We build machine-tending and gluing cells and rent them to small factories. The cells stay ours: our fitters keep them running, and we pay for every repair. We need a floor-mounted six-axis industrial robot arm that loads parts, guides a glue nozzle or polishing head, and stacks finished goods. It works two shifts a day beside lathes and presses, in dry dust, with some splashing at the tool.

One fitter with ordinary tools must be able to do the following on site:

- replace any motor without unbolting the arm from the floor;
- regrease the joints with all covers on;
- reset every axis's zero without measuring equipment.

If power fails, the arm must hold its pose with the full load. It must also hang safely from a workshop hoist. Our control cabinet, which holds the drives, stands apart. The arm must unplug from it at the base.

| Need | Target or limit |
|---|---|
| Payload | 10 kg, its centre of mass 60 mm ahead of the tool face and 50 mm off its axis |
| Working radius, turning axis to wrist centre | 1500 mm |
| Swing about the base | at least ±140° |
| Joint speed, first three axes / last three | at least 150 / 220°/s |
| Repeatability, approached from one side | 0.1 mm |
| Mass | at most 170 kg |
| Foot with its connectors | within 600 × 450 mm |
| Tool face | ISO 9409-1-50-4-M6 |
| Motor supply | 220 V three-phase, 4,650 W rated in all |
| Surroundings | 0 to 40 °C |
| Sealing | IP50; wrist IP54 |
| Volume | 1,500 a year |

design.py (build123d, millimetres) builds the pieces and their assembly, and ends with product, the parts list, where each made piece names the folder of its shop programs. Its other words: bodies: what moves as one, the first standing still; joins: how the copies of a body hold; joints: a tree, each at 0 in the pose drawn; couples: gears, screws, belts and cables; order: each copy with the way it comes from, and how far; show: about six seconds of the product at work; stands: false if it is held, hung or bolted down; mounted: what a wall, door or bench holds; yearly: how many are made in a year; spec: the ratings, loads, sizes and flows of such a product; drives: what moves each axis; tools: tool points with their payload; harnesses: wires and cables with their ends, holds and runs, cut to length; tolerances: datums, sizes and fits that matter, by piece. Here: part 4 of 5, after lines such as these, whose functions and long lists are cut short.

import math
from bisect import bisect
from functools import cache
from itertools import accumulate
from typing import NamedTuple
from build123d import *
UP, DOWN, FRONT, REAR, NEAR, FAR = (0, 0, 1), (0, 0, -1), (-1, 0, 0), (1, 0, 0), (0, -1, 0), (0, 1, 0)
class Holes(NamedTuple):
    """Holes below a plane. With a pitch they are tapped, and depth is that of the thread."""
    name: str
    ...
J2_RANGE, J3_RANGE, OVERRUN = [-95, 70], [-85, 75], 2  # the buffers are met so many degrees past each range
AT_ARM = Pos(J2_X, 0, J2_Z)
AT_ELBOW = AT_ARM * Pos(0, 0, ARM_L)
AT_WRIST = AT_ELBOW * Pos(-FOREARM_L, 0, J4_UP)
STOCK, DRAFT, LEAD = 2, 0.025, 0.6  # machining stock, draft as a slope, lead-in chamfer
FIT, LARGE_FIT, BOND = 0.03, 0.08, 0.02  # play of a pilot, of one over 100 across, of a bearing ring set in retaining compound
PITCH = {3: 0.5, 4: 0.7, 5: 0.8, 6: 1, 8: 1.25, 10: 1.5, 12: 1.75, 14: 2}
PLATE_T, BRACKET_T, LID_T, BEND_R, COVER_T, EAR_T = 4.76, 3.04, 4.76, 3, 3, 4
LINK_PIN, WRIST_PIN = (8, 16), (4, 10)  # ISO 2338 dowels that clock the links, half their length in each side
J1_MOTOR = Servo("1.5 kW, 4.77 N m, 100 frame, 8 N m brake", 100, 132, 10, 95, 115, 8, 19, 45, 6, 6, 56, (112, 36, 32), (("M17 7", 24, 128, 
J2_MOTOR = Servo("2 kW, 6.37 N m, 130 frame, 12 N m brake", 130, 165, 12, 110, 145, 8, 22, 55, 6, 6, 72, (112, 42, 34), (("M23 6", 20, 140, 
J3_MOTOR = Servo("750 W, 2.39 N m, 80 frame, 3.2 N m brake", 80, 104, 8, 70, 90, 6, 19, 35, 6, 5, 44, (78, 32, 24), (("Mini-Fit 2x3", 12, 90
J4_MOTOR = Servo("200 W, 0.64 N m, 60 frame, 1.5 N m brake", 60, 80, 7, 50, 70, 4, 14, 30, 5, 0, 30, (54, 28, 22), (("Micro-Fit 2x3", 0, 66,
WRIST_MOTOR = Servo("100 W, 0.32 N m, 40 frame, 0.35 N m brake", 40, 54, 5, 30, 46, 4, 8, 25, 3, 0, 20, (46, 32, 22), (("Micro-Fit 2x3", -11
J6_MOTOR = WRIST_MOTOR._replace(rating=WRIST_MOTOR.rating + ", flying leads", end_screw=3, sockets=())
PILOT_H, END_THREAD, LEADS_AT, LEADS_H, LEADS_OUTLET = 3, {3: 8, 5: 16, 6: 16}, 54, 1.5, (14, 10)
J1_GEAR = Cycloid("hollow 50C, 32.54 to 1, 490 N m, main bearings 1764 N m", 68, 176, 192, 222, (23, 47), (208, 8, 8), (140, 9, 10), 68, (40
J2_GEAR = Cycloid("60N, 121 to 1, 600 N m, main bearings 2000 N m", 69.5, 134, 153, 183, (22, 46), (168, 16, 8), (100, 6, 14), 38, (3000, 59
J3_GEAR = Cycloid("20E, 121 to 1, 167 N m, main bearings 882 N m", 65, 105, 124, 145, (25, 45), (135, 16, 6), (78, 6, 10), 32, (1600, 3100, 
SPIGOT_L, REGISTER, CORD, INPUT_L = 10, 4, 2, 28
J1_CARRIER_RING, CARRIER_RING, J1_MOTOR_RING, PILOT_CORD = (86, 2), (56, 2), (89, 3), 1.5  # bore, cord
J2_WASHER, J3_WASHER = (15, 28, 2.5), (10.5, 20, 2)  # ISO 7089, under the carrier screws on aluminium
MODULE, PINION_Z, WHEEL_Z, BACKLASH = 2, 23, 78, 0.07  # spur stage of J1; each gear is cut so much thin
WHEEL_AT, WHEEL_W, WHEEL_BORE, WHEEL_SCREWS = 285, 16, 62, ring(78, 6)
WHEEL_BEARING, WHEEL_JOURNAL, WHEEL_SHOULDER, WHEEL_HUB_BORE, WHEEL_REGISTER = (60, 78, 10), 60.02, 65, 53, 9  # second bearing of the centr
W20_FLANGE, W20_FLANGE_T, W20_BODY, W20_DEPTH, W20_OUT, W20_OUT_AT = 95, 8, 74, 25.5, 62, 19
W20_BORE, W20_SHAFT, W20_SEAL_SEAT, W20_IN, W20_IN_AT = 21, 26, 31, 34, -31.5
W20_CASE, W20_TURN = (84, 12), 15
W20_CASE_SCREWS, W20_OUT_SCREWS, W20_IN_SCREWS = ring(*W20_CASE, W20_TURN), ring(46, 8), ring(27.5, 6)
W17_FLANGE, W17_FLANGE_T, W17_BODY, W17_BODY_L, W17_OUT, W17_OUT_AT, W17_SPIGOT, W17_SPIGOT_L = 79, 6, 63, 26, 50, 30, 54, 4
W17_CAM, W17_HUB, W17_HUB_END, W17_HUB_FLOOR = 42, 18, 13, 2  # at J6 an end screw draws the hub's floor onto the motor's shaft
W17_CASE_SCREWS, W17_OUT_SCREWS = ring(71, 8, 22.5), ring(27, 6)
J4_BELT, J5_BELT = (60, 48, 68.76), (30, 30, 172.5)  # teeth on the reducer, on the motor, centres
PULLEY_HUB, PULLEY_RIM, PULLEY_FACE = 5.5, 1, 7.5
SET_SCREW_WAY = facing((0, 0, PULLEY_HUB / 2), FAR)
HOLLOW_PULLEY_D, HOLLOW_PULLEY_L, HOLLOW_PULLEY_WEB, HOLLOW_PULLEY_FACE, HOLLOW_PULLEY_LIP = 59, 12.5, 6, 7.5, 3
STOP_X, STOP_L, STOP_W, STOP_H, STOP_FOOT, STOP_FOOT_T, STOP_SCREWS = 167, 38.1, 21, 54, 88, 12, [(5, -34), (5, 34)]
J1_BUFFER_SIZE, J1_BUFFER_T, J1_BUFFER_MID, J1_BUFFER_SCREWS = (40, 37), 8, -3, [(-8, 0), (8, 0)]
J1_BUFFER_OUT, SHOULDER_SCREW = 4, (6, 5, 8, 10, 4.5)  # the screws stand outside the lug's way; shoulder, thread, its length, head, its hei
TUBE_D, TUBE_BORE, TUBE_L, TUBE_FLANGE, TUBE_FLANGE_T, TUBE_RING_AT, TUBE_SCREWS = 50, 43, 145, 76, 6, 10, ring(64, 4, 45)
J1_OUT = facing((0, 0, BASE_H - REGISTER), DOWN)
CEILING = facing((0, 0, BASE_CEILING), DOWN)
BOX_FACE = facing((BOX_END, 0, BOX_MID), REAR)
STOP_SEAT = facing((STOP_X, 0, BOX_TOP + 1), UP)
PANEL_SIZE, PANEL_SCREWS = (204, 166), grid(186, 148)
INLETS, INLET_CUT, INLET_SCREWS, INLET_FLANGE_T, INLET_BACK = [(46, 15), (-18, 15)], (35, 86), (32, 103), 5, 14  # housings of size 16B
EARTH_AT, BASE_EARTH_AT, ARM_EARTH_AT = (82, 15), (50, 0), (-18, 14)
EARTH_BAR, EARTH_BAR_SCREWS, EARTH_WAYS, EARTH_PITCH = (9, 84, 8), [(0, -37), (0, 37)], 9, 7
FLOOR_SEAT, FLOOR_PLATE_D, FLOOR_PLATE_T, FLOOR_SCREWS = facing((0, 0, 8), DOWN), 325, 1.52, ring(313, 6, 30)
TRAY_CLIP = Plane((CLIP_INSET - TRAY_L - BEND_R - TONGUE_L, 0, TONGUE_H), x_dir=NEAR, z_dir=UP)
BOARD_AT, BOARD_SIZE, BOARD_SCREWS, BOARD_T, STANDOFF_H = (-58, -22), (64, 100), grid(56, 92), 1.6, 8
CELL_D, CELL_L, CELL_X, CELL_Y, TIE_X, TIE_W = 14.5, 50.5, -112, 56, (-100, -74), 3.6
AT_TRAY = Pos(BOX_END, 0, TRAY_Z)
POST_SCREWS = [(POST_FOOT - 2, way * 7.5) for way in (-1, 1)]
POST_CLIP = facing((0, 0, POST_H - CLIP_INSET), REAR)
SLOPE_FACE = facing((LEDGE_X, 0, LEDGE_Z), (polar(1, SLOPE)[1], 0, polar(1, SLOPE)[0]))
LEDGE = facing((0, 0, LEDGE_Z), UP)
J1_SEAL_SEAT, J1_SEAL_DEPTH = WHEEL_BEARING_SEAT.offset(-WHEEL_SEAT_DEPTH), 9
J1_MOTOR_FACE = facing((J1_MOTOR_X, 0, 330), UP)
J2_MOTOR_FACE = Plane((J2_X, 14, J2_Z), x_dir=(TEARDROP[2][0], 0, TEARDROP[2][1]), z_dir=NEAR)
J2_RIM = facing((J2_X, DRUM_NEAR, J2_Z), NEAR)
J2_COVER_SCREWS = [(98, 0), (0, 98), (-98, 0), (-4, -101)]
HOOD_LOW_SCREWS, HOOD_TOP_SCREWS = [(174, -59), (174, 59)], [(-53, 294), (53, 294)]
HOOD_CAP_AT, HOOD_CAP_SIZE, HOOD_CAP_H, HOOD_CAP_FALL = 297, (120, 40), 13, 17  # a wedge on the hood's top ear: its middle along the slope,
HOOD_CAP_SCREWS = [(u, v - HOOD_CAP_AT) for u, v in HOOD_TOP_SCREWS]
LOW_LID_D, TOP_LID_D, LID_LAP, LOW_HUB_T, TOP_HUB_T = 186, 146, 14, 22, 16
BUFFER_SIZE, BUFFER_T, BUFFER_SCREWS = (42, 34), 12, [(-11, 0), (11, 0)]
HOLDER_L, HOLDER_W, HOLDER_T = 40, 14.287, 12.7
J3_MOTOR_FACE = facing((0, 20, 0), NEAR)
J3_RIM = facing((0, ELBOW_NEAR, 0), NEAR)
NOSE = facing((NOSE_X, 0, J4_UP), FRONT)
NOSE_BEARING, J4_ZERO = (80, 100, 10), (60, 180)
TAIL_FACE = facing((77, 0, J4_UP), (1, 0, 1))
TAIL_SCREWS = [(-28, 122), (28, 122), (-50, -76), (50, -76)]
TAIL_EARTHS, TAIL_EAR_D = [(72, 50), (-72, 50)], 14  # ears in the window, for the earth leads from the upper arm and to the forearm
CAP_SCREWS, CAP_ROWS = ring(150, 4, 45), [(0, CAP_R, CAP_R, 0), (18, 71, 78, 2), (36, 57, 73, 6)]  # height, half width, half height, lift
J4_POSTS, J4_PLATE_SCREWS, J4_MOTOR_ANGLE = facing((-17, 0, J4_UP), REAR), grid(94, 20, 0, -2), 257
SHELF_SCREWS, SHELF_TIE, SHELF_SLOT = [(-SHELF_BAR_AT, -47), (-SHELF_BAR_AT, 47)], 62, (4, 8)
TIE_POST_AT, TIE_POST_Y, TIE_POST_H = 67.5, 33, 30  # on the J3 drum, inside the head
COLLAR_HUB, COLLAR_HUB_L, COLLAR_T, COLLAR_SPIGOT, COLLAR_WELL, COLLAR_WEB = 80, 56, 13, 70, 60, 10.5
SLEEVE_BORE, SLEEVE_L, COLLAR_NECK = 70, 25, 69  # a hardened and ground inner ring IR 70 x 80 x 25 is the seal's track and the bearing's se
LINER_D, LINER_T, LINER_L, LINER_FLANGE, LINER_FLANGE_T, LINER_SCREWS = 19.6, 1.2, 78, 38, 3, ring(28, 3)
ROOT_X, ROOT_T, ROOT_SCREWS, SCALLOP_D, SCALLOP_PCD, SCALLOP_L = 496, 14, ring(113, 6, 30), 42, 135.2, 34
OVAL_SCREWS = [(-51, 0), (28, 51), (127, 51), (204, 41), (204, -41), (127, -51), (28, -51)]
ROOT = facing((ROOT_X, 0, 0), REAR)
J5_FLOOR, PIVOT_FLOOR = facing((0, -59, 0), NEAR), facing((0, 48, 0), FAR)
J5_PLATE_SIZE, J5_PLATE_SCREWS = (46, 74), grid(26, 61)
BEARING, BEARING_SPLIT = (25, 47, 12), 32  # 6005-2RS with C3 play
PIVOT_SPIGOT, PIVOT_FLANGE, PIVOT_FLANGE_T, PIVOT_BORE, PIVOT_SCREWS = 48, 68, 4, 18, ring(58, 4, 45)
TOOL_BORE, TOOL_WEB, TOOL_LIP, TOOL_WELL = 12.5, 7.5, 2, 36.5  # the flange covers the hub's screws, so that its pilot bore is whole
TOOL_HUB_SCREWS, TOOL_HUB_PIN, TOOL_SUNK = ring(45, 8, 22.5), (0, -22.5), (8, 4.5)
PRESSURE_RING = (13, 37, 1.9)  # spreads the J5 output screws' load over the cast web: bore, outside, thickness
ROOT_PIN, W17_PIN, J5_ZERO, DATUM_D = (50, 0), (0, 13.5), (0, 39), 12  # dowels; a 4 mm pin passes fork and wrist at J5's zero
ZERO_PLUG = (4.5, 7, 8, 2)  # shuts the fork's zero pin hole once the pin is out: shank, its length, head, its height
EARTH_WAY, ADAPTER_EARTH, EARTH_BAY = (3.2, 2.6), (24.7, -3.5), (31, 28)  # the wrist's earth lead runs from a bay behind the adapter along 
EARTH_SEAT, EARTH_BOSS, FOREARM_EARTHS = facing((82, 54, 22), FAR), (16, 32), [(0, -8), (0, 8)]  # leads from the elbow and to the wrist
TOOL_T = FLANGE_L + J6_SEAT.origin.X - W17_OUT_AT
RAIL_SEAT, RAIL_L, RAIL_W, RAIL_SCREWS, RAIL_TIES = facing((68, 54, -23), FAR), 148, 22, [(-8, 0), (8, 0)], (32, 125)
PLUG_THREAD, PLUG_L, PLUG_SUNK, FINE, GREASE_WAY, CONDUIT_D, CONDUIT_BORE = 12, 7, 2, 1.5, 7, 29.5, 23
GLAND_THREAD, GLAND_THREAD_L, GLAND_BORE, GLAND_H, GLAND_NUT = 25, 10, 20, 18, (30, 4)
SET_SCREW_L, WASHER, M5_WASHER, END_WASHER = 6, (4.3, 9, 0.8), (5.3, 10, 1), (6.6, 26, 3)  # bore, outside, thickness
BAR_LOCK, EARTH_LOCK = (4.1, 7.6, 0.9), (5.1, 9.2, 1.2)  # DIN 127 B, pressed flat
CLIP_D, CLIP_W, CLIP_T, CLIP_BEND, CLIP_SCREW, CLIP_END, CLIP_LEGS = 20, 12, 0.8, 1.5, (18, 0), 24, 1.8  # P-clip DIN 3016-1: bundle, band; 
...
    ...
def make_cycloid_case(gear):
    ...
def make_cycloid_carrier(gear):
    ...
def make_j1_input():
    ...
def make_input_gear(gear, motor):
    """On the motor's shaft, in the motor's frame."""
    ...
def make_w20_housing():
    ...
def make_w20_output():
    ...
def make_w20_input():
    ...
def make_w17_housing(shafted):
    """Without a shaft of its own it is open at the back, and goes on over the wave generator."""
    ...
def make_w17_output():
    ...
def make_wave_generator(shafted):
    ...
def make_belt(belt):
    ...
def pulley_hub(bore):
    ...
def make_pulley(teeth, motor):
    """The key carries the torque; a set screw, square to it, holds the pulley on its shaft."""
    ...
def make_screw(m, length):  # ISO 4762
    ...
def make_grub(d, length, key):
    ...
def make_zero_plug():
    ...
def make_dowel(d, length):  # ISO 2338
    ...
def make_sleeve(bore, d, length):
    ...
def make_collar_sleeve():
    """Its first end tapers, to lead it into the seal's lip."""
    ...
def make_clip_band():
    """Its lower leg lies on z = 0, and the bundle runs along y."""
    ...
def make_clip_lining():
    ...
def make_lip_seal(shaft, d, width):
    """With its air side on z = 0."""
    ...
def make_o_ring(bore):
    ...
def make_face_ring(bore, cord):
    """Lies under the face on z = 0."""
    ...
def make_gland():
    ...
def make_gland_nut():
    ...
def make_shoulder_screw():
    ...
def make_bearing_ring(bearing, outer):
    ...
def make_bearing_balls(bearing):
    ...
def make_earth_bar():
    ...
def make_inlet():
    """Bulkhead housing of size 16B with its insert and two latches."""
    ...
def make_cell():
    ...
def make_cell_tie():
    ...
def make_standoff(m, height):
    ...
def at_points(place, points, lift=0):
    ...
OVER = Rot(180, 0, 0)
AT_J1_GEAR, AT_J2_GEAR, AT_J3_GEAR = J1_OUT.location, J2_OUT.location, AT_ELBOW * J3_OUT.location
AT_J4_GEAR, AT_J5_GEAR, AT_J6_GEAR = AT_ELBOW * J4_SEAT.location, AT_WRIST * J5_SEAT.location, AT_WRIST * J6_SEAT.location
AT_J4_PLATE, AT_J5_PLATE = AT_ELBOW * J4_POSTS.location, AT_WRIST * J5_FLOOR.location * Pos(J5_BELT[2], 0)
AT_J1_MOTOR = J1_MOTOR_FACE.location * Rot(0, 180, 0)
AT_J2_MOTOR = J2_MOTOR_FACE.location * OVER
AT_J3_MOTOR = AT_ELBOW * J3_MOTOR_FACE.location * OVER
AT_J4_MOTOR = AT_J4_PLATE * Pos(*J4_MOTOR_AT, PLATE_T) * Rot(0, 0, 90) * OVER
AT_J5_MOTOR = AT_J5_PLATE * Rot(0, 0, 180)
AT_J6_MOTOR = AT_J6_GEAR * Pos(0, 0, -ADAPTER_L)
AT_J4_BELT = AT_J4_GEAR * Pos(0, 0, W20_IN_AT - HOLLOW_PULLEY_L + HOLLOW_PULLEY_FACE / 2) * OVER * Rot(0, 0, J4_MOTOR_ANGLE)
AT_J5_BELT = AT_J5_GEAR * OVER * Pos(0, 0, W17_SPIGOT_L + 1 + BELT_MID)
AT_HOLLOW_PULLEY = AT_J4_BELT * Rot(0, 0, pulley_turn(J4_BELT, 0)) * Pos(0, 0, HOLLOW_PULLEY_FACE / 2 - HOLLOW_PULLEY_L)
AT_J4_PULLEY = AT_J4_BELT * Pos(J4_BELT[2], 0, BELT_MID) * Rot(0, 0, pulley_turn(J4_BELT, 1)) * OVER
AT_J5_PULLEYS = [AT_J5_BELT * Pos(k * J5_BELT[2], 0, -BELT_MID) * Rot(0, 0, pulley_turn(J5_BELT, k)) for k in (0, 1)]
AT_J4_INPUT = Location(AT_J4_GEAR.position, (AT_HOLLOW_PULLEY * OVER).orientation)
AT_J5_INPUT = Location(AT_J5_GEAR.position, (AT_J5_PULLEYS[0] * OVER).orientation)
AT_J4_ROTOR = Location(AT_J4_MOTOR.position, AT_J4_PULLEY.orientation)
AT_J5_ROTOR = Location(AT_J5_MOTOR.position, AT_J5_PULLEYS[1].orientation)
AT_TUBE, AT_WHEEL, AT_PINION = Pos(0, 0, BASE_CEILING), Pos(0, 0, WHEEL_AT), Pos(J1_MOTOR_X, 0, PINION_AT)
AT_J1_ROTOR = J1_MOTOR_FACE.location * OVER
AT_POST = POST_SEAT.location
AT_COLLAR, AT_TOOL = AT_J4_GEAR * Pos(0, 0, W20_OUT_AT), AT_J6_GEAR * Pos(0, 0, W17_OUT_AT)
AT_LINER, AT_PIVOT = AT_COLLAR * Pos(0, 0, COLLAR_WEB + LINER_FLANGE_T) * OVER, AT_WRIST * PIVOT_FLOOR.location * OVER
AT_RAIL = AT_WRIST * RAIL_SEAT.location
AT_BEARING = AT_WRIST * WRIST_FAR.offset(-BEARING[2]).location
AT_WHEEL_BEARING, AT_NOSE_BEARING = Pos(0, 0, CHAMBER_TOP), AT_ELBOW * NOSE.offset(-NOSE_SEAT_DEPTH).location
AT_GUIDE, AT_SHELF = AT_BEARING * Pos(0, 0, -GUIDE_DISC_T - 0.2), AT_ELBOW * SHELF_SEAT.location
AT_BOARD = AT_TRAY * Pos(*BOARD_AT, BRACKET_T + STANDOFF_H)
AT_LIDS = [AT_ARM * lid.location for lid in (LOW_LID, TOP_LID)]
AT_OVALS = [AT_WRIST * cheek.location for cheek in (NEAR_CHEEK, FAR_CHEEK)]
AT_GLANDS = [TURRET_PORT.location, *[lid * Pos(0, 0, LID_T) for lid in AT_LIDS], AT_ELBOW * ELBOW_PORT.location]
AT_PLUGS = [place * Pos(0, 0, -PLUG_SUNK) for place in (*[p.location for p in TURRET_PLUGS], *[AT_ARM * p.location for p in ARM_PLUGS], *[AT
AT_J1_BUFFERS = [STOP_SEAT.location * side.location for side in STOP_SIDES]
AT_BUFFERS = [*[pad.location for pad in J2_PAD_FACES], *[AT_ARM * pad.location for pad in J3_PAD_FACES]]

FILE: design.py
AT_CELLS = [AT_TRAY * Pos(CELL_X, CELL_Y + way * CELL_D / 2, BRACKET_T + CELL_D / 2) * Rot(0, 90, 0) for way in (-1, 1)]
AT_SET_SCREWS = [pulley * SET_SCREW_WAY.offset(motor.shaft / 2 + SET_SCREW_L).location for pulley, motor in zip((AT_J4_PULLEY, *AT_J5_PULLEYS), (J4_MOTOR, WRIST_MOTOR, WRIST_MOTOR))]
AT_J2_WASHERS, AT_J3_WASHERS = at_points(AT_J2_GEAR, output_screws(J2_GEAR), LOW_HUB_T), at_points(AT_J3_GEAR, output_screws(J3_GEAR), TOP_HUB_T)
AT_PANEL_EARTH, AT_EARTHS = BOX_FACE.location * Pos(*EARTH_AT) * OVER, [CEILING.location * Pos(*BASE_EARTH_AT), AT_ARM * LOW_FLOOR.location * Pos(*ARM_EARTH_AT)]
AT_LINK_EARTHS = [AT_ARM * TOP_FLOOR.location * Pos(*ARM_EARTH_AT), *at_points(AT_ELBOW * TAIL_FACE.location, TAIL_EARTHS), *at_points(AT_WRIST * EARTH_SEAT.location, FOREARM_EARTHS), AT_J6_MOTOR * Pos(*ADAPTER_EARTH) * OVER]
AT_LINK_LOCKS = [at * Pos(0, 0, WASHER[2]) for at in AT_LINK_EARTHS]
AT_FOREARM_WASHERS = at_points(AT_WRIST * ROOT.location * OVER, ROOT_SCREWS, ROOT_T)
AT_PRESSURE_RING, AT_HOOD_CAP = AT_J5_GEAR * Pos(0, 0, W17_OUT_AT + WRIST_WEB), SLOPE_FACE.location * Pos(0, HOOD_CAP_AT, EAR_T)
AT_CLIPS = [AT_TRAY * TRAY_CLIP.location, AT_POST * POST_CLIP.location]
AT_WASHERS = at_points(AT_J4_PLATE, J4_PLATE_SCREWS, PLATE_T) + at_points(AT_J5_PLATE, J5_PLATE_SCREWS, PLATE_T)
AT_BAR_LOCKS, AT_EARTH_LOCKS = at_points(AT_PANEL_EARTH, EARTH_BAR_SCREWS, EARTH_BAR[2]), [at * Pos(0, 0, M5_WASHER[2]) for at in AT_EARTHS]
AT_GLAND_NUTS = [at * Pos(0, 0, -LID_T) * OVER for at in AT_GLANDS[1:3]]
AT_SHOULDER_SCREWS = [at for pad in AT_J1_BUFFERS for at in at_points(pad, J1_BUFFER_SCREWS, J1_BUFFER_T)]
AT_LINK_PINS = [at * Pos(*carrier_pin(gear), -LINK_PIN[1] / 2) for at, gear in ((AT_J1_GEAR, J1_GEAR), (AT_J2_GEAR, J2_GEAR), (AT_J3_GEAR, J3_GEAR))]
AT_BUFFER_PINS = [at * Pos(0, 0, -LINK_PIN[1] / 2 - 0.5) for at in AT_BUFFERS]
AT_WRIST_PINS = [AT_COLLAR * Pos(*ROOT_PIN, COLLAR_HUB_L + COLLAR_T - WRIST_PIN[1] / 2 - 0.5), *[at * Pos(*W17_PIN, W17_OUT_AT - WRIST_PIN[1] / 2) for at in (AT_J5_GEAR, AT_J6_GEAR)],
                 AT_TOOL * Pos(*TOOL_HUB_PIN, TOOL_WEB - WRIST_PIN[1] / 2)]


def on_flange(place, motor):
    return at_points(place * OVER, motor_screws(motor), motor.flange)


# Cap screws: thread, length, places. Those of the reducers, the forearm and the stops are of class 12.9, zinc flake coated.
# Into steel they are tightened to: M4 4, M5 9, M10 73, M14 200 N m; into castings and aluminium to: M3 1.4, M4 3, M5 6, M6 11, M8 27, M10 55 N m.
# No head of class 12.9 bears on cast aluminium: a washer or the pressure ring lies under it.
SCREWS = {
    "J1 case screw": (8, 40, at_points(AT_J1_GEAR, case_screws(J1_GEAR), -J1_GEAR.flange_at[0])),
    "J1 carrier screw": (10, 35, at_points(CEILING, output_screws(J1_GEAR))),
    "Centre gear screw": (5, 20, at_points(AT_WHEEL, WHEEL_SCREWS, WHEEL_W - 6)),
    "Pinion screw": (6, 16, [AT_PINION * OVER * Pos(0, 0, END_WASHER[2])]),
    "J1 motor screw": (8, 25, on_flange(AT_J1_MOTOR, J1_MOTOR)),
    "Tube screw": (5, 16, at_points(CEILING, TUBE_SCREWS, TUBE_FLANGE_T)),
    "Post screw": (4, 10, at_points(AT_POST, POST_SCREWS, BRACKET_T)),
    "Clip screw": (5, 8, [at * Pos(*CLIP_SCREW, CLIP_LEGS) for at in AT_CLIPS]),
    "Stop screw": (10, 30, at_points(STOP_SEAT, STOP_SCREWS, STOP_FOOT_T)),
    "Buffer screw": (8, 25, [at for pad in AT_BUFFERS for at in at_points(pad, BUFFER_SCREWS, HOLDER_T)]),
    "Panel screw": (5, 12, at_points(BOX_FACE, PANEL_SCREWS, PLATE_T)),
    "Inlet screw": (4, 10, at_points(BOX_FACE, INLET_POINTS, PLATE_T + INLET_FLANGE_T)),
    "Tray screw": (4, 8, [at * OVER for at in at_points(BOX_FACE, TRAY_POINTS, -BRACKET_T)]),
    "Panel earth screw": (4, 14, [at * Pos(0, 0, BAR_LOCK[2]) for at in AT_BAR_LOCKS]),
    "Earth screw": (5, 12, [at * Pos(0, 0, EARTH_LOCK[2]) for at in AT_EARTH_LOCKS]),
    "Link earth screw": (4, 8, [at * Pos(0, 0, BAR_LOCK[2]) for at in AT_LINK_LOCKS]),
    "Floor plate screw": (4, 10, at_points(FLOOR_SEAT, FLOOR_SCREWS, FLOOR_PLATE_T)),
    "Board screw": (3, 6, at_points(AT_BOARD, BOARD_SCREWS, BOARD_T)),
    "Hood screw": (5, 12, at_points(LEDGE, HOOD_LOW_SCREWS, EAR_T)),
    "Hood cap screw": (5, 16, at_points(AT_HOOD_CAP, HOOD_CAP_SCREWS, EAR_T)),
    "J2 case screw": (8, 40, at_points(AT_J2_GEAR, case_screws(J2_GEAR), -J2_GEAR.flange_at[0])),
    "J2 carrier screw": (14, 45, [at * Pos(0, 0, J2_WASHER[2]) for at in AT_J2_WASHERS]),
    "J2 input screw": (6, 40, [AT_J2_MOTOR * Pos(0, 0, J2_MOTOR.shaft_l + INPUT_L)]),
    "J2 motor screw": (8, 25, on_flange(AT_J2_MOTOR, J2_MOTOR)),
    "Shoulder cover screw": (5, 16, at_points(J2_RIM, J2_COVER_SCREWS, EAR_T)),
    "Lid screw": (4, 12, at_points(AT_LIDS[0], lid_screws(LOW_LID_D), LID_T) + at_points(AT_LIDS[1], lid_screws(TOP_LID_D), LID_T)),
    "J3 case screw": (6, 35, at_points(AT_J3_GEAR, case_screws(J3_GEAR), -J3_GEAR.flange_at[0])),
    "J3 carrier screw": (10, 35, [at * Pos(0, 0, J3_WASHER[2]) for at in AT_J3_WASHERS]),
    "J3 input screw": (5, 40, [AT_J3_MOTOR * Pos(0, 0, J3_MOTOR.shaft_l + INPUT_L)]),
    "J3 motor screw": (6, 16, on_flange(AT_J3_MOTOR, J3_MOTOR)),
    "Elbow cap screw": (4, 12, at_points(AT_ELBOW * J3_RIM.location, CAP_SCREWS, EAR_T)),
    "Elbow cover screw": (4, 12, at_points(AT_ELBOW * TAIL_FACE.location, TAIL_SCREWS, EAR_T)),
    "J4 case screw": (3, 16, at_points(AT_J4_GEAR, W20_CASE_SCREWS, W20_FLANGE_T)),
    "J4 output screw": (4, 16, at_points(AT_COLLAR, W20_OUT_SCREWS, COLLAR_WEB)),
    "Hollow pulley screw": (3, 10, at_points(AT_HOLLOW_PULLEY, W20_IN_SCREWS, HOLLOW_PULLEY_WEB)),
    "J4 motor screw": (4, 12, on_flange(AT_J4_MOTOR, J4_MOTOR)),
    "Motor plate screw": (4, 12, [at * Pos(0, 0, WASHER[2]) for at in AT_WASHERS]),
    "Liner screw": (3, 8, at_points(AT_LINER * OVER, LINER_SCREWS)),
    "Shelf screw": (4, 12, at_points(AT_SHELF, SHELF_SCREWS, BRACKET_T)),
    "Forearm screw": (5, 25, [at * Pos(0, 0, M5_WASHER[2]) for at in AT_FOREARM_WASHERS]),
    "J5 case screw": (4, 16, at_points(AT_J5_GEAR * OVER, W17_CASE_SCREWS)),
    "J5 output screw": (5, 16, at_points(AT_PRESSURE_RING, W17_OUT_SCREWS, PRESSURE_RING[2])),
    "J5 motor screw": (4, 10, on_flange(AT_J5_MOTOR, WRIST_MOTOR)),
    "Rail screw": (4, 10, at_points(AT_RAIL, RAIL_SCREWS, BRACKET_T)),
    "Pivot screw": (4, 10, at_points(AT_PIVOT * OVER, PIVOT_SCREWS, PIVOT_FLANGE_T)),
    "Wrist cover screw": (4, 12, [at for oval in AT_OVALS for at in at_points(oval, OVAL_SCREWS, EAR_T)]),
    "J6 case screw": (4, 20, at_points(AT_J6_GEAR, W17_CASE_SCREWS, W17_FLANGE_T)),
    "J6 motor screw": (4, 12, on_flange(AT_J6_MOTOR, J6_MOTOR)),
    "J6 input screw": (3, 8, [AT_J6_GEAR * Pos(0, 0, W17_HUB_END + W17_HUB_FLOOR)]),
    "J6 output screw": (5, 16, at_points(AT_TOOL, W17_OUT_SCREWS, TOOL_WEB)),
    "Tool flange screw": (4, 12, at_points(AT_TOOL, TOOL_HUB_SCREWS, TOOL_T - TOOL_SUNK[1])),
}


def screws(name):
    m, length, places = SCREWS[name]
    return [place * make_screw(m, length) for place in places]


def placed(places, piece):
    return [place * piece for place in places]


if __name__ == "__main__":
    w17_output = make_w17_output()
    assembly = Compound(children=[
        Location() * make_base(),  # Base-1
        Location() * make_turret(),  # Turret-1
        AT_ARM * make_upper_arm(),  # Upper arm-1
        AT_ELBOW * make_elbow_housing(),  # Elbow housing-1
        AT_WRIST * make_forearm(),  # Forearm-1
        AT_WRIST * make_wrist_body(),  # Wrist body-1
        AT_TOOL * make_tool_flange(),  # Tool flange-1
        Location() * make_motor_hood(),  # Motor hood-1
        J2_RIM.location * make_shoulder_cover(),  # Shoulder cover-1
        AT_ELBOW * J3_RIM.location * make_elbow_cap(),  # Elbow cap-1
        AT_ELBOW * TAIL_FACE.location * make_elbow_cover(),  # Elbow cover-1
        *placed(AT_OVALS, make_wrist_cover()),  # Wrist cover
        AT_LIDS[0] * make_lower_arm_lid(),  # Lower arm lid-1
        AT_LIDS[1] * make_upper_arm_lid(),  # Upper arm lid-1
        BOX_FACE.location * make_connector_panel(),  # Connector panel-1
        AT_TRAY * make_battery_tray(),  # Battery tray-1
        AT_BOARD * make_encoder_board(),  # Encoder board-1
        STOP_SEAT.location * make_stop_block(),  # Stop block-1
        *placed(AT_J1_BUFFERS, make_j1_buffer()),  # J1 buffer
        *placed(AT_BUFFERS, make_buffer()),  # Buffer
        *placed(AT_BUFFERS, make_buffer_holder()),  # Buffer holder
        FLOOR_SEAT.location * make_floor_plate(),  # Floor plate-1
        AT_TUBE * make_cable_tube(),  # Cable tube-1
        AT_POST * make_cable_post(),  # Cable post-1
        AT_PINION * make_pinion(),  # Pinion-1
        AT_WHEEL * make_centre_gear(),  # Centre gear-1
        AT_J4_PLATE * make_j4_motor_plate(),  # J4 motor plate-1
        AT_HOLLOW_PULLEY * make_hollow_pulley(),  # Hollow pulley-1
        AT_COLLAR * make_collar(),  # Collar-1
        AT_LINER * make_cable_liner(),  # Cable liner-1
        AT_J5_PLATE * make_j5_motor_plate(),  # J5 motor plate-1
        AT_RAIL * make_cable_rail(),  # Cable rail-1
        AT_PIVOT * make_wrist_pivot(),  # Wrist pivot-1
        AT_J6_GEAR * make_motor_adapter(),  # Motor adapter-1
        AT_GUIDE * make_lead_guide(),  # Lead guide-1
        AT_SHELF * make_plug_shelf(),  # Plug shelf-1
        AT_TOOL * make_flange_hub(),  # Flange hub-1
        AT_PRESSURE_RING * make_pressure_ring(),  # Pressure ring-1
        AT_HOOD_CAP * make_hood_cap(),  # Hood cap-1
        AT_J1_MOTOR * make_stator(J1_MOTOR),  # J1 motor stator-1
        AT_J1_ROTOR * make_rotor(J1_MOTOR),  # J1 motor rotor-1
        AT_J1_MOTOR * make_brake(J1_MOTOR),  # J1 brake-1
        AT_J1_MOTOR * make_encoder(J1_MOTOR),  # J1 encoder-1
        AT_J2_MOTOR * make_stator(J2_MOTOR),  # J2 motor stator-1
        AT_J2_MOTOR * make_rotor(J2_MOTOR),  # J2 motor rotor-1
        AT_J2_MOTOR * make_brake(J2_MOTOR),  # J2 brake-1
        AT_J2_MOTOR * make_encoder(J2_MOTOR),  # J2 encoder-1
        AT_J3_MOTOR * make_stator(J3_MOTOR),  # J3 motor stator-1
        AT_J3_MOTOR * make_rotor(J3_MOTOR),  # J3 motor rotor-1
        AT_J3_MOTOR * make_brake(J3_MOTOR),  # J3 brake-1
        AT_J3_MOTOR * make_encoder(J3_MOTOR),  # J3 encoder-1
        AT_J4_MOTOR * make_stator(J4_MOTOR),  # J4 motor stator-1
        AT_J4_ROTOR * make_rotor(J4_MOTOR),  # J4 motor rotor-1
        AT_J4_MOTOR * make_brake(J4_MOTOR),  # J4 brake-1
        AT_J4_MOTOR * make_encoder(J4_MOTOR),  # J4 encoder-1
        AT_J5_MOTOR * make_stator(WRIST_MOTOR),  # J5 motor stator-1
        AT_J5_ROTOR * make_rotor(WRIST_MOTOR),  # J5 motor rotor-1
        AT_J5_MOTOR * make_brake(WRIST_MOTOR),  # J5 brake-1
        AT_J5_MOTOR * make_encoder(WRIST_MOTOR),  # J5 encoder-1
        AT_J6_MOTOR * make_stator(J6_MOTOR),  # J6 motor stator-1
        AT_J6_MOTOR * make_rotor(J6_MOTOR),  # J6 motor rotor-1
        AT_J6_MOTOR * make_brake(J6_MOTOR),  # J6 brake-1
        AT_J6_MOTOR * make_encoder(J6_MOTOR),  # J6 encoder-1
        AT_J1_GEAR * make_cycloid_case(J1_GEAR),  # J1 reducer case-1

        AT_J1_GEAR * make_cycloid_carrier(J1_GEAR),  # J1 reducer output-1
        AT_J1_GEAR * Pos(0, 0, -J1_GEAR.flange_at[1] - SPIGOT_L / 2) * make_o_ring(J1_GEAR.body),  # J1 O-ring-1
        AT_J2_GEAR * make_cycloid_case(J2_GEAR),  # J2 reducer case-1
        AT_J2_GEAR * make_cycloid_carrier(J2_GEAR),  # J2 reducer output-1
        AT_J2_GEAR * Pos(0, 0, -J2_GEAR.flange_at[1] - SPIGOT_L / 2) * make_o_ring(J2_GEAR.body),  # J2 O-ring-1
        AT_J3_GEAR * make_cycloid_case(J3_GEAR),  # J3 reducer case-1
        AT_J3_GEAR * make_cycloid_carrier(J3_GEAR),  # J3 reducer output-1
        AT_J3_GEAR * Pos(0, 0, -J3_GEAR.flange_at[1] - SPIGOT_L / 2) * make_o_ring(J3_GEAR.body),  # J3 O-ring-1
        AT_J1_GEAR * make_j1_input(),  # J1 reducer input-1
        AT_J2_MOTOR * make_input_gear(J2_GEAR, J2_MOTOR),  # J2 reducer input-1
        AT_J3_MOTOR * make_input_gear(J3_GEAR, J3_MOTOR),  # J3 reducer input-1
        AT_J4_GEAR * Rot(0, 0, W20_TURN) * make_w20_housing(),  # J4 reducer case-1
        AT_J4_GEAR * make_w20_output(),  # J4 reducer output-1
        AT_J4_INPUT * make_w20_input(),  # J4 reducer input-1
        AT_J5_GEAR * make_w17_housing(True),  # J5 reducer case-1
        AT_J5_GEAR * w17_output,  # J5 reducer output-1
        AT_J5_INPUT * make_wave_generator(True),  # J5 reducer input-1
        AT_J6_GEAR * make_w17_housing(False),  # J6 reducer case-1
        AT_J6_GEAR * w17_output,  # J6 reducer output-1
        AT_J6_GEAR * make_wave_generator(False),  # J6 reducer input-1
        AT_J4_BELT * make_belt(J4_BELT),  # J4 belt-1
        AT_J5_BELT * make_belt(J5_BELT),  # J5 belt-1
        AT_J4_PULLEY * make_pulley(J4_BELT[1], J4_MOTOR),  # J4 pulley-1
        *placed(AT_J5_PULLEYS, make_pulley(J5_BELT[1], WRIST_MOTOR)),  # J5 pulley
        *placed(AT_SET_SCREWS, make_grub(3, SET_SCREW_L, 1.5)),  # Set screw
        AT_BEARING * make_sleeve(BEARING[0], BEARING_SPLIT, BEARING[2]),  # Wrist bearing inner ring-1
        AT_BEARING * make_sleeve(BEARING_SPLIT + 2 * FIT, *BEARING[1:]),  # Wrist bearing outer ring-1
        AT_WHEEL_BEARING * make_bearing_ring(WHEEL_BEARING, False),  # Gear bearing inner ring-1
        AT_WHEEL_BEARING * make_bearing_ring(WHEEL_BEARING, True),  # Gear bearing outer ring-1
        AT_WHEEL_BEARING * make_bearing_balls(WHEEL_BEARING),  # Gear bearing balls-1
        AT_NOSE_BEARING * make_bearing_ring(NOSE_BEARING, False),  # Nose bearing inner ring-1
        AT_NOSE_BEARING * make_bearing_ring(NOSE_BEARING, True),  # Nose bearing outer ring-1
        AT_NOSE_BEARING * make_bearing_balls(NOSE_BEARING),  # Nose bearing balls-1
        AT_COLLAR * Pos(0, 0, COLLAR_HUB_L - SLEEVE_L) * make_collar_sleeve(),  # Collar sleeve-1
        *placed(AT_LINK_PINS, make_dowel(*LINK_PIN)),  # Link dowel
        *placed(AT_BUFFER_PINS, make_dowel(*LINK_PIN)),  # Buffer dowel
        *placed(AT_WRIST_PINS, make_dowel(*WRIST_PIN)),  # Wrist dowel
        J1_SEAL_SEAT.offset(-J1_SEAL_DEPTH).location * make_lip_seal(*J1_SEAL),  # J1 seal-1
        AT_ELBOW * NOSE.offset(-1).location * OVER * make_lip_seal(*J4_SEAL),  # J4 seal-1
        AT_TUBE * Pos(0, 0, TUBE_RING_AT) * make_o_ring(TUBE_D),  # Tube O-ring-1
        AT_J1_GEAR * OVER * make_face_ring(*J1_CARRIER_RING),  # J1 carrier O-ring-1
        *placed([AT_J2_GEAR * OVER, AT_J3_GEAR * OVER], make_face_ring(*CARRIER_RING)),  # Carrier O-ring
        J1_MOTOR_FACE.offset(-PILOT_H).location * make_face_ring(*J1_MOTOR_RING),  # J1 motor O-ring-1
        J2_MOTOR_FACE.location * make_face_ring(J2_MOTOR.pilot, PILOT_CORD),  # J2 motor O-ring-1
        AT_ELBOW * J3_MOTOR_FACE.location * make_face_ring(J3_MOTOR.pilot, PILOT_CORD),  # J3 motor O-ring-1
        *placed(AT_PLUGS, make_grub(PLUG_THREAD, PLUG_L, 6)),  # Grease plug
        AT_WRIST * PIVOT_FLOOR.location * Pos(*J5_ZERO, STOCK) * make_zero_plug(),  # Zero hole plug-1
        *placed(AT_GLANDS, make_gland()),  # Conduit gland
        *placed(AT_GLAND_NUTS, make_gland_nut()),  # Gland nut
        *placed(AT_CLIPS, make_clip_band()),  # Cable clip
        *placed(AT_CLIPS, make_clip_lining()),  # Cable clip lining
        AT_PANEL_EARTH * make_earth_bar(),  # Earth bar-1
        *placed(at_points(BOX_FACE, INLETS, PLATE_T), make_inlet()),  # Base connector
        *placed(AT_CELLS, make_cell()),  # Backup cell
        *placed(at_points(AT_TRAY, [(x, CELL_Y) for x in TIE_X]), make_cell_tie()),  # Cable tie
        *placed(at_points(AT_TRAY, BOARD_POINTS, BRACKET_T), make_standoff(3, STANDOFF_H)),  # Standoff
        AT_ELBOW * J3_TIE_POST.location * make_standoff(4, TIE_POST_H),  # Tie post-1
        *placed(AT_WASHERS, make_sleeve(*WASHER)),  # Washer
        *placed(AT_J2_WASHERS, make_sleeve(*J2_WASHER)),  # J2 washer
        *placed(AT_J3_WASHERS, make_sleeve(*J3_WASHER)),  # J3 washer
        AT_PINION * OVER * make_sleeve(*END_WASHER),  # End washer-1
        *placed(AT_EARTHS, make_sleeve(*M5_WASHER)),  # Earth washer
        *placed(AT_FOREARM_WASHERS, make_sleeve(*M5_WASHER)),  # Forearm washer
        *placed(AT_LINK_EARTHS, make_sleeve(*WASHER)),  # Link earth washer
        *placed(AT_LINK_LOCKS, make_sleeve(*BAR_LOCK)),  # Link lock washer
        *placed(AT_EARTH_LOCKS, make_sleeve(*EARTH_LOCK)),  # Earth lock washer
        *placed(AT_BAR_LOCKS, make_sleeve(*BAR_LOCK)),  # Bar lock washer
        *screws("J1 case screw"),  # J1 case screw
        *screws("J1 carrier screw"),  # J1 carrier screw
        *screws("Centre gear screw"),  # Centre gear screw
        *screws("Pinion screw"),  # Pinion screw
        *screws("J1 motor screw"),  # J1 motor screw
        *screws("Tube screw"),  # Tube screw
        *screws("Post screw"),  # Post screw
        *screws("Clip screw"),  # Clip screw
        *screws("Stop screw"),  # Stop screw
        *placed(AT_SHOULDER_SCREWS, make_shoulder_screw()),  # J1 buffer screw
        *screws("Buffer screw"),  # Buffer screw
        *screws("Panel screw"),  # Panel screw
        *screws("Inlet screw"),  # Inlet screw
        *screws("Tray screw"),  # Tray screw
        *screws("Panel earth screw"),  # Panel earth screw
        *screws("Earth screw"),  # Earth screw
        *screws("Link earth screw"),  # Link earth screw
        *screws("Floor plate screw"),  # Floor plate screw
        *screws("Board screw"),  # Board screw
        *screws("Hood screw"),  # Hood screw
        *screws("Hood cap screw"),  # Hood cap screw
        *screws("J2 case screw"),  # J2 case screw
        *screws("J2 carrier screw"),  # J2 carrier screw
        *screws("J2 input screw"),  # J2 input screw
        *screws("J2 motor screw"),  # J2 motor screw
        *screws("Shoulder cover screw"),  # Shoulder cover screw
        *screws("Lid screw"),  # Lid screw
        *screws("J3 case screw"),  # J3 case screw
        *screws("J3 carrier screw"),  # J3 carrier screw
        *screws("J3 input screw"),  # J3 input screw
        *screws("J3 motor screw"),  # J3 motor screw
        *screws("Elbow cap screw"),  # Elbow cap screw
        *screws("Elbow cover screw"),  # Elbow cover screw
        *screws("J4 case screw"),  # J4 case screw
        *screws("J4 output screw"),  # J4 output screw
        *screws("Hollow pulley screw"),  # Hollow pulley screw
        *screws("J4 motor screw"),  # J4 motor screw
        *screws("Motor plate screw"),  # Motor plate screw
        *screws("Liner screw"),  # Liner screw
        *screws("Shelf screw"),  # Shelf screw
        *screws("Forearm screw"),  # Forearm screw
        *screws("J5 case screw"),  # J5 case screw
        *screws("J5 output screw"),  # J5 output screw
        *screws("J5 motor screw"),  # J5 motor screw
        *screws("Rail screw"),  # Rail screw
        *screws("Pivot screw"),  # Pivot screw
        *screws("Wrist cover screw"),  # Wrist cover screw
        *screws("J6 case screw"),  # J6 case screw
        *screws("J6 motor screw"),  # J6 motor screw
        *screws("J6 input screw"),  # J6 input screw
        *screws("J6 output screw"),  # J6 output screw
        *screws("Tool flange screw"),  # Tool flange screw
    ])


# ---------------------------------------------------------------- the product
def all_of(*names):
    return [f"{name}-{k + 1}" for name in names for k in range(len(SCREWS[name][2]))]


def some(name, first, last):
    return [f"{name}-{k}" for k in range(first, last + 1)]


def one(*names):
    return [f"{name}-1" for name in names]


def motor_case(axis):
    return one(f"{axis} motor stator", f"{axis} brake", f"{axis} encoder")


def link_earths(first, last):
    return [copy for name in ("Link earth washer", "Link lock washer", "Link earth screw") for copy in some(name, first, last)]


def clip(k):
    return [f"Cable clip-{k}", f"Cable clip lining-{k}"]


def point(place, x=0, y=0, z=0):
    return [round(v, 3) for v in (place * Pos(x, y, z)).position]


def way(place, direction=UP):
    return [round(v, 5) for v in (place * Pos(direction)).position - place.position]


def thread(d, pitch, start, end, male=False):
    return {"male": male, "d": d, "pitch": pitch, "from": list(start), "to": list(end)}


def threads_along_z(points, m, start, end):
    return [thread(m, PITCH[m], (*at, start), (*at, end)) for at in points]


def made(folder, material, finish, cuts=()):
    tapped_holes = [thread(c.d, c.pitch, c.plane.from_local_coords((*at, 0)), c.plane.from_local_coords((*at, -c.depth))) for c in cuts if isinstance(c, Holes) and c.pitch for at in c.points]
    return {"folder": folder, "material": material, "finish": finish, **({"threads": tapped_holes} if tapped_holes else {})}


def bought(name, material, finish, grams, threads=None, **more):
    return {"bought": name, "material": material, "finish": finish, "grams": grams, **({"threads": threads} if threads else {}), **more}


def o_ring_piece(bore, cord):
    return bought(f"O-ring {bore} x {cord}, NBR", "rubber NBR", "black rubber", math.ceil(0.003 * (bore + cord) * cord ** 2))


def servo_pieces(axis, motor):
    name = f"AC servo motor 220 V, {motor.rating} 24 V, absolute encoder"
    end = threads_along_z([(0, 0)], motor.end_screw, motor.shaft_l, motor.shaft_l - END_THREAD[motor.end_screw]) if motor.end_screw else None
    return {f"{axis} motor stator": bought(name, "steel", "black paint", round(0.55 * motor.grams)), f"{axis} motor rotor": bought(name, "steel", "bright steel", round(0.24 * motor.grams), end),
            f"{axis} brake": bought(name, "steel", "dark grey paint", round(0.17 * motor.grams)), f"{axis} encoder": bought(name, "aluminium", "black plastic", round(0.04 * motor.grams))}


def reducer_pieces(axis, name, grams, output_threads, input_threads=None):
    return {f"{axis} reducer {part}": bought(name, "alloy steel", "bright steel", g, t) for part, g, t in zip(("case", "output", "input"), grams, (None, output_threads, input_threads))}


def cycloid_pieces(axis, gear, input_threads=None):
    m = gear.output_screws[2]
    return {**reducer_pieces(axis, f"cycloidal reducer {gear.rating}", gear.grams, threads_along_z(output_screws(gear), m, 0, -m - 10), input_threads),
            f"{axis} O-ring": o_ring_piece(gear.body - 2 * CORD, CORD)}


RED, BLACK, ALLOY, GLOSS = "#d81a20 paint", "#1c1c1e paint", "aluminium A356", "#1c1c1e plastic"  # the alloy castings are solution treated and aged (T6) before they are machined
UNLOCKED = ("cover", "cap", "hood", "lid", "panel", "inlet", "earth", "board", "liner")  # screws through plastics, opened in service, or on lock washers
HIGH_TENSILE = ("case", "carrier", "output", "forearm", "flange", "stop", "buffer")
BEARING_PARTS = ("inner ring", "outer ring", "balls")
WHEEL_SEAT = J1_OUT.origin.Z - WHEEL_AT
W17_THREADS = threads_along_z(W17_OUT_SCREWS, 5, W17_OUT_AT, W17_OUT_AT - 10)
PIECES = {
    "Base": made("base", "cast iron", BLACK, BASE_CUTS),
    "Turret": made("turret", ALLOY, RED, TURRET_CUTS),
    "Upper arm": made("upper_arm", ALLOY, RED, ARM_CUTS),
    "Elbow housing": made("elbow_housing", ALLOY, RED, ELBOW_CUTS),
    "Forearm": made("forearm", ALLOY, RED, FOREARM_CUTS),
    "Wrist body": made("wrist_body", ALLOY, RED, WRIST_CUTS),
    "Tool flange": made("tool_flange", "steel C45", "blackened steel", TOOL_CUTS),
    "Motor hood": made("motor_hood", "PC-ABS V0", GLOSS),
    "Shoulder cover": made("shoulder_cover", "PC-ABS V0", GLOSS),
    "Elbow cap": made("elbow_cap", "PC-ABS V0", GLOSS),
    "Elbow cover": made("elbow_cover", "PC-ABS V0", GLOSS),
    "Wrist cover": made("wrist_cover", "PC-ABS V0", GLOSS),
    "Lower arm lid": made("lower_arm_lid", "aluminium 5052-H32", BLACK, LID_CUTS),
    "Upper arm lid": made("upper_arm_lid", "aluminium 5052-H32", BLACK, LID_CUTS),
    "Connector panel": made("connector_panel", "mild steel S235", BLACK, PANEL_CUTS),
    "Battery tray": made("battery_tray", "galvanised steel DX51D", "zinc steel", TRAY_CUTS),
    "Encoder board": made("encoder_board", "FR4", "green plastic"),
    "Stop block": made("stop_block", "steel C45", "blackened steel", STOP_CUTS),
    "J1 buffer": made("j1_buffer", "rubber NBR", "black rubber"),
    "Buffer": made("buffer", "rubber NBR", "#8a5a28 rubber"),
    "Buffer holder": made("buffer_holder", "steel C45", "zinc steel"),
    "Floor plate": made("floor_plate", "galvanised steel DX51D", "zinc steel"),
    "Cable tube": made("cable_tube", "steel C45", "blackened steel"),
    "Cable post": made("cable_post", "galvanised steel DX51D", "zinc steel", POST_CUTS),
    "Pinion": made("pinion", "alloy steel 42CrMo4", "steel"),
    "Centre gear": made("centre_gear", "alloy steel 42CrMo4", "steel"),
    "J4 motor plate": made("j4_motor_plate", "mild steel S235", "zinc steel", J4_PLATE_CUTS),
    "Hollow pulley": made("hollow_pulley", "aluminium 6061-T6", "aluminium"),
    "Collar": made("collar", "aluminium 7075-T6", "#1c1c1e anodised", COLLAR_CUTS),
    "Cable liner": made("cable_liner", "acetal (POM)", "white plastic"),
    "J5 motor plate": made("j5_motor_plate", "mild steel S235", "zinc steel", J5_PLATE_CUTS),
    "Cable rail": made("cable_rail", "galvanised steel DX51D", "zinc steel"),
    "Wrist pivot": made("wrist_pivot", "steel C45", "blackened steel"),
    "Motor adapter": made("motor_adapter", "aluminium 6061-T6", "aluminium", ADAPTER_CUTS),
    "Lead guide": made("lead_guide", "PA12", "white plastic"),
    "Plug shelf": made("plug_shelf", "galvanised steel DX51D", "zinc steel"),
    "Flange hub": made("flange_hub", "steel C45", "blackened steel", TOOL_HUB_CUTS),
    "Pressure ring": made("pressure_ring", "steel C45", "blackened steel"),
    "Hood cap": made("hood_cap", "PC-ABS V0", GLOSS),
    # Each motor and reducer is one bought unit, listed by its members; windings, discs, pins, teeth, bearings and seals inside them are not drawn
    **servo_pieces("J1", J1_MOTOR), **servo_pieces("J2", J2_MOTOR), **servo_pieces("J3", J3_MOTOR),
    **servo_pieces("J4", J4_MOTOR), **servo_pieces("J5", WRIST_MOTOR), **servo_pieces("J6", J6_MOTOR),
    **cycloid_pieces("J1", J1_GEAR, threads_along_z(WHEEL_SCREWS, 5, WHEEL_SEAT, WHEEL_SEAT + 12)), **cycloid_pieces("J2", J2_GEAR), **cycloid_pieces("J3", J3_GEAR),
    **reducer_pieces("J4", "strain wave reducer, hollow unit 20, 50 to 1, 25 N m, bore 21", (938, 276, 120), threads_along_z(W20_OUT_SCREWS, 4, W20_OUT_AT, W20_OUT_AT - 6), threads_along_z(W20_IN_SCREWS, 3, W20_IN_AT, W20_IN_AT + 4.5)),
    **reducer_pieces("J5", "strain wave reducer, unit 17 with input shaft, 100 to 1, 24 N m", (380, 220, 90), W17_THREADS),
    **reducer_pieces("J6", "strain wave reducer, unit 17, 50 to 1, 16 N m", (380, 220, 80), W17_THREADS),
    "J4 belt": bought("timing belt HTD 3M, 3 mm pitch, 6 wide, endless, 300 long, 100 teeth", "rubber", "black rubber", 4, flexible=True),
    "J5 belt": bought("timing belt HTD 3M, 3 mm pitch, 6 wide, endless, 435 long, 145 teeth", "rubber", "black rubber", 6, flexible=True),
    **{f"{axis} pulley": bought(f"timing pulley HTD 3M, {belt[1]} teeth, 6 mm belt, bore {motor.shaft} with {motor.key} mm keyway", "aluminium 6061", "aluminium", grams, [thread(3, 0.5, (0, motor.shaft / 2, PULLEY_HUB / 2), (0, pulley_hub(motor.shaft), PULLEY_HUB / 2))])
       for axis, belt, motor, grams in (("J4", J4_BELT, J4_MOTOR, 43), ("J5", J5_BELT, WRIST_MOTOR, 19))},
    "Set screw": {"bought": f"ISO4026 M3x{SET_SCREW_L} with thread lock"},
    **{f"Wrist bearing {part}": bought("deep groove ball bearing 6005-2RS sealed, {} x {} x {}, 10 kN, C3".format(*BEARING), "bearing steel", "bright steel", g)  # one bearing, drawn as two plain rings
       for part, g in (("inner ring", 25), ("outer ring", 55))},
    **{f"{place} bearing {part}": bought("thin section bearing {} x {} x {}, radial, {}".format(*size, rating), "bearing steel", "bright steel", g)  # the tight ring's fit takes up most of the play
       for place, size, rating, grams in (("Gear", WHEEL_BEARING, "11.4 kN, C3", (42.7, 48.6, 11.9)), ("Nose", NOSE_BEARING, "15 kN, C4", (62.5, 69.8, 19.3))) for part, g in zip(BEARING_PARTS, grams)},
    "Collar sleeve": bought(f"inner ring IR {SLEEVE_BORE} x {COLLAR_HUB} x {SLEEVE_L}, hardened to 60 HRC, ground without lead", "bearing steel", "bright steel", 225),
    **{name: {"bought": "ISO2338 {}x{}".format(*pin)} for name, pin in (("Link dowel", LINK_PIN), ("Buffer dowel", LINK_PIN), ("Wrist dowel", WRIST_PIN))},
    "J1 buffer screw": bought("shoulder screw 6 x 8, M5, hexagon socket 3, with thread lock", "steel", "zinc steel", 5, [thread(5, PITCH[5], (0, 0, -J1_BUFFER_T), (0, 0, -J1_BUFFER_T - SHOULDER_SCREW[2]), True)]),
    "J1 seal": bought("rotary shaft seal 50 x 72 x 8, type A, nbr", "rubber", "black rubber", 37),
    "J4 seal": bought("rotary shaft seal 80 x 100 x 7, type A, nbr", "rubber", "black rubber", 44),
    "Tube O-ring": o_ring_piece(TUBE_D - 2 * CORD, CORD),
    "J1 carrier O-ring": o_ring_piece(*J1_CARRIER_RING),
    "Carrier O-ring": o_ring_piece(*CARRIER_RING),
    "J1 motor O-ring": o_ring_piece(*J1_MOTOR_RING),
    "J2 motor O-ring": o_ring_piece(J2_MOTOR.pilot, PILOT_CORD),
    "J3 motor O-ring": o_ring_piece(J3_MOTOR.pilot, PILOT_CORD),
    "Grease plug": bought("taper screw plug DIN906 M12x1.5, hexagon socket 6", "steel", "zinc steel", 5, [thread(PLUG_THREAD, FINE, (0, 0, 0), (0, 0, -PLUG_L), True)]),  # set in with thread sealant, and drawn parallel
    "Zero hole plug": bought("rubber blanking plug, shank {} x {}, head {} x {}, NBR 60 Shore A".format(*ZERO_PLUG), "rubber NBR", "black rubber", 0.25),
    "Conduit gland": bought("swivel conduit gland M25 x 1.5 for conduit 23, brass thread, with cable clamp", "PA6", "black plastic", 62, [thread(GLAND_THREAD, FINE, (0, 0, 0), (0, 0, -GLAND_THREAD_L), True)]),  # the conduit turns freely in it; swivel ring and clamping insert are not drawn
    "Gland nut": bought("gland lock nut M25 x 1.5, nickel-plated brass", "brass", "zinc steel", 10, [thread(GLAND_THREAD, FINE, (0, 0, 0), (0, 0, GLAND_NUT[1]))]),
    "Earth bar": bought("earth terminal bar, 9 ways to 6 mm2, nickel-plated brass", "brass", "zinc steel", 48),  # its clamping screws are not drawn
    "Earth lock washer": bought("spring lock washer M5, DIN 127 B, 5.1 x 9.2 x 1.2", "spring steel", "zinc steel", 0.4),
    **{name: bought("spring lock washer M4, DIN 127 B, 4.1 x 7.6 x 0.9", "spring steel", "zinc steel", 0.2) for name in ("Bar lock washer", "Link lock washer")},
    "Base connector": bought("heavy-duty connector 16B, bulkhead housing with coded crimp insert, 40 pins + PE, 16 A, 500 V", "aluminium", "grey paint", 290),
    "Backup cell": bought("lithium primary cell ER14505, 3.6 V, 2.4 Ah, with leads", "steel", "blue plastic", 19),
    "Cable tie": bought("cable tie 3.6 x 150, nylon", "PA6", "white plastic", 1, flexible=True),
    **{name: bought(f"rubber-lined clamp DIN 3016-1, {CLIP_D} x {CLIP_W}, M5", *member, flexible=True)
       for name, member in (("Cable clip", ("steel", "zinc steel", 8)), ("Cable clip lining", ("rubber CR", "black rubber", 2)))},
    "Standoff": bought("hexagon standoff M3 x 8, male and female", "brass", "brass", 2, [thread(3, 0.5, (0, 0, 0), (0, 0, -5), True), *threads_along_z([(0, 0)], 3, STANDOFF_H, STANDOFF_H - 6)]),
    "Tie post": bought(f"hexagon standoff M4 x {TIE_POST_H}, male and female", "steel", "zinc steel", 10, [thread(4, PITCH[4], (0, 0, 0), (0, 0, -6), True), *threads_along_z([(0, 0)], 4, TIE_POST_H, TIE_POST_H - 8)]),
    "Washer": {"bought": "ISO7089 M4"},
    "J2 washer": {"bought": "ISO7089 M14"},
    "J3 washer": {"bought": "ISO7089 M10"},
    "Earth washer": {"bought": "ISO7089 M5"},
    "Forearm washer": {"bought": "ISO7089 M5"},
    "Link earth washer": {"bought": "ISO7089 M4"},
    "End washer": bought("shaft end washer 6.6 x 26 x 3", "steel", "blackened steel", 12),
    **{name: {"bought": f"ISO4762 M{m}x{length}" + " class 12.9 zinc flake" * (name.split()[-2].lower() in HIGH_TENSILE) + " with thread lock" * (name.split()[-2].lower() not in UNLOCKED), "finish": "zinc steel"} for name, (m, length, _) in SCREWS.items()},
}

BODIES = {  # the belts run, but are listed with the link that they lie in
    "base": one("Base"),

    "turret": [*one("Turret", "J1 reducer case", "J1 O-ring", "J1 seal", "J2 reducer case", "J2 O-ring", "Motor hood", "Shoulder cover", "Cable post", "Conduit gland"), *motor_case("J1"), *motor_case("J2"), *some("Buffer", 1, 2),
               *one("J1 motor O-ring", "J2 motor O-ring", "Gear bearing outer ring", "Gear bearing balls"), *some("Buffer holder", 1, 2), *some("Buffer dowel", 1, 2), *some("Buffer screw", 1, 4), *some("Grease plug", 1, 3),
               *all_of("J1 case screw", "J1 motor screw", "Post screw", "Hood screw", "Hood cap screw", "J2 case screw", "J2 motor screw", "Shoulder cover screw"), "Hood cap-1", *clip(2), "Clip screw-2"],
    "J1 centre gear": [*one("Centre gear", "J1 reducer input", "Gear bearing inner ring"), *all_of("Centre gear screw")],
    "J1 rotor": one("J1 motor rotor", "Pinion", "End washer", "Pinion screw"),
    "J2 rotor": one("J2 motor rotor", "J2 reducer input", "J2 input screw"),
    "upper arm": [*one("Upper arm", "J2 reducer output", "J3 reducer output", "Lower arm lid", "Upper arm lid"), *some("Conduit gland", 2, 3), *some("Buffer", 3, 4), *some("Buffer screw", 5, 8),
                  *some("Buffer holder", 3, 4), *some("Buffer dowel", 3, 4), *some("Link dowel", 2, 3), *some("Gland nut", 1, 2), "Earth lock washer-2",
                  *some("Carrier O-ring", 1, 2), *some("Grease plug", 4, 5), *some("J2 washer", 1, 6), *some("J3 washer", 1, 6), "Earth washer-2", "Earth screw-2",
                  *all_of("J2 carrier screw", "J3 carrier screw", "Lid screw"), *link_earths(1, 1)],
    "elbow": [*one("Elbow housing", "J3 reducer case", "J3 O-ring", "J4 reducer case", "J4 seal", "J4 motor plate", "J4 belt", "Elbow cap", "Elbow cover"), *motor_case("J3"), *motor_case("J4"), "Conduit gland-4", *some("Grease plug", 6, 8), *link_earths(2, 3),
              *one("J3 motor O-ring", "Tie post", "Nose bearing outer ring", "Nose bearing balls", "Plug shelf"), *all_of("Shelf screw"), *some("Washer", 1, 4), *some("Motor plate screw", 1, 4), *all_of("J3 case screw", "J3 motor screw", "J4 case screw", "J4 motor screw", "Elbow cap screw", "Elbow cover screw")],
    "J3 rotor": one("J3 motor rotor", "J3 reducer input", "J3 input screw"),
    "J4 input": [*one("J4 reducer input", "Hollow pulley"), *all_of("Hollow pulley screw")],
    "J4 rotor": one("J4 motor rotor", "J4 pulley", "Set screw"),
    "forearm": [*one("Forearm", "J4 reducer output", "Collar", "Cable liner", "J5 reducer case", "J5 motor plate", "J5 belt", "Cable rail", "Wrist pivot", "Wrist bearing inner ring", "Nose bearing inner ring", "Wrist dowel"), *motor_case("J5"), *some("Wrist cover", 1, 2), *some("Washer", 5, 8),
                *some("Motor plate screw", 5, 8), *all_of("J4 output screw", "Liner screw", "Forearm screw", "J5 case screw", "J5 motor screw", "Pivot screw", "Rail screw", "Wrist cover screw"),
                "Collar sleeve-1", "Zero hole plug-1", *some("Forearm washer", 1, 6), *link_earths(4, 5)],
    "J5 input": ["J5 reducer input-1", "J5 pulley-1", "Set screw-2"],
    "J5 rotor": ["J5 motor rotor-1", "J5 pulley-2", "Set screw-3"],
    "wrist": [*one("Wrist body", "J5 reducer output", "Wrist bearing outer ring", "Motor adapter", "J6 reducer case", "Lead guide", "Pressure ring"), "Wrist dowel-2", *link_earths(6, 6), *motor_case("J6"), *all_of("J5 output screw", "J6 case screw", "J6 motor screw")],
    "J6 rotor": one("J6 motor rotor", "J6 reducer input", "J6 input screw"),
    "flange": [*one("Tool flange", "Flange hub", "J6 reducer output"), *some("Wrist dowel", 3, 4), *all_of("J6 output screw", "Tool flange screw")],
}


def hinge(name, on, moves, place, axis, limits=None):
    return {"name": name, "type": "hinge", "on": on, "moves": moves, "at": point(place), "axis": axis, **({"range": limits} if limits else {})}


JOINTS = [
    hinge("J1", "base", "turret", AT_J1_GEAR * Pos(0, 0, -35), UP, [-165, 165]),
    hinge("J2", "turret", "upper arm", AT_J2_GEAR * Pos(0, 0, -40), FAR, J2_RANGE),
    hinge("J3", "upper arm", "elbow", AT_J3_GEAR * Pos(0, 0, -35), FAR, J3_RANGE),
    hinge("J4", "elbow", "forearm", AT_J4_GEAR * Pos(0, 0, 10), FRONT, [-180, 180]),
    hinge("J5", "forearm", "wrist", AT_WRIST, FAR, [-115, 115]),
    hinge("J6", "wrist", "flange", AT_J6_GEAR * Pos(0, 0, 20), FRONT, [-360, 360]),
    hinge("J1 centre gear", "turret", "J1 centre gear", AT_WHEEL, UP),
    hinge("J1 rotor", "turret", "J1 rotor", AT_J1_MOTOR, UP),
    hinge("J2 rotor", "turret", "J2 rotor", AT_J2_MOTOR, FAR),
    hinge("J3 rotor", "elbow", "J3 rotor", AT_J3_MOTOR, FAR),
    hinge("J4 input", "elbow", "J4 input", AT_J4_GEAR, FRONT),
    hinge("J4 rotor", "elbow", "J4 rotor", AT_J4_MOTOR, FRONT),
    hinge("J5 input", "forearm", "J5 input", AT_J5_GEAR, FAR),
    hinge("J5 rotor", "forearm", "J5 rotor", AT_J5_MOTOR, FAR),
    hinge("J6 rotor", "wrist", "J6 rotor", AT_J6_MOTOR, FRONT),
]


def through_reducer(axis, follower, ratio):
    return {"follows": follower, "drive": axis, "ratio": ratio, "between": one(f"{axis} reducer input", f"{axis} reducer output"), "unit": True}


COUPLES = [
    through_reducer("J1", "J1 centre gear", -32.54),
    {"follows": "J1 rotor", "drive": "J1 centre gear", "ratio": -WHEEL_Z / PINION_Z, "between": one("Pinion", "Centre gear")},
    through_reducer("J2", "J2 rotor", 121),
    through_reducer("J3", "J3 rotor", -121),
    through_reducer("J4", "J4 input", -50),
    {"follows": "J4 rotor", "drive": "J4 input", "between": one("J4 pulley", "Hollow pulley"), "belt": "J4 belt-1"},
    through_reducer("J5", "J5 input", -100),
    {"follows": "J5 rotor", "drive": "J5 input", "between": ["J5 pulley-2", "J5 pulley-1"], "belt": "J5 belt-1"},
    through_reducer("J6", "J6 rotor", -50),
]
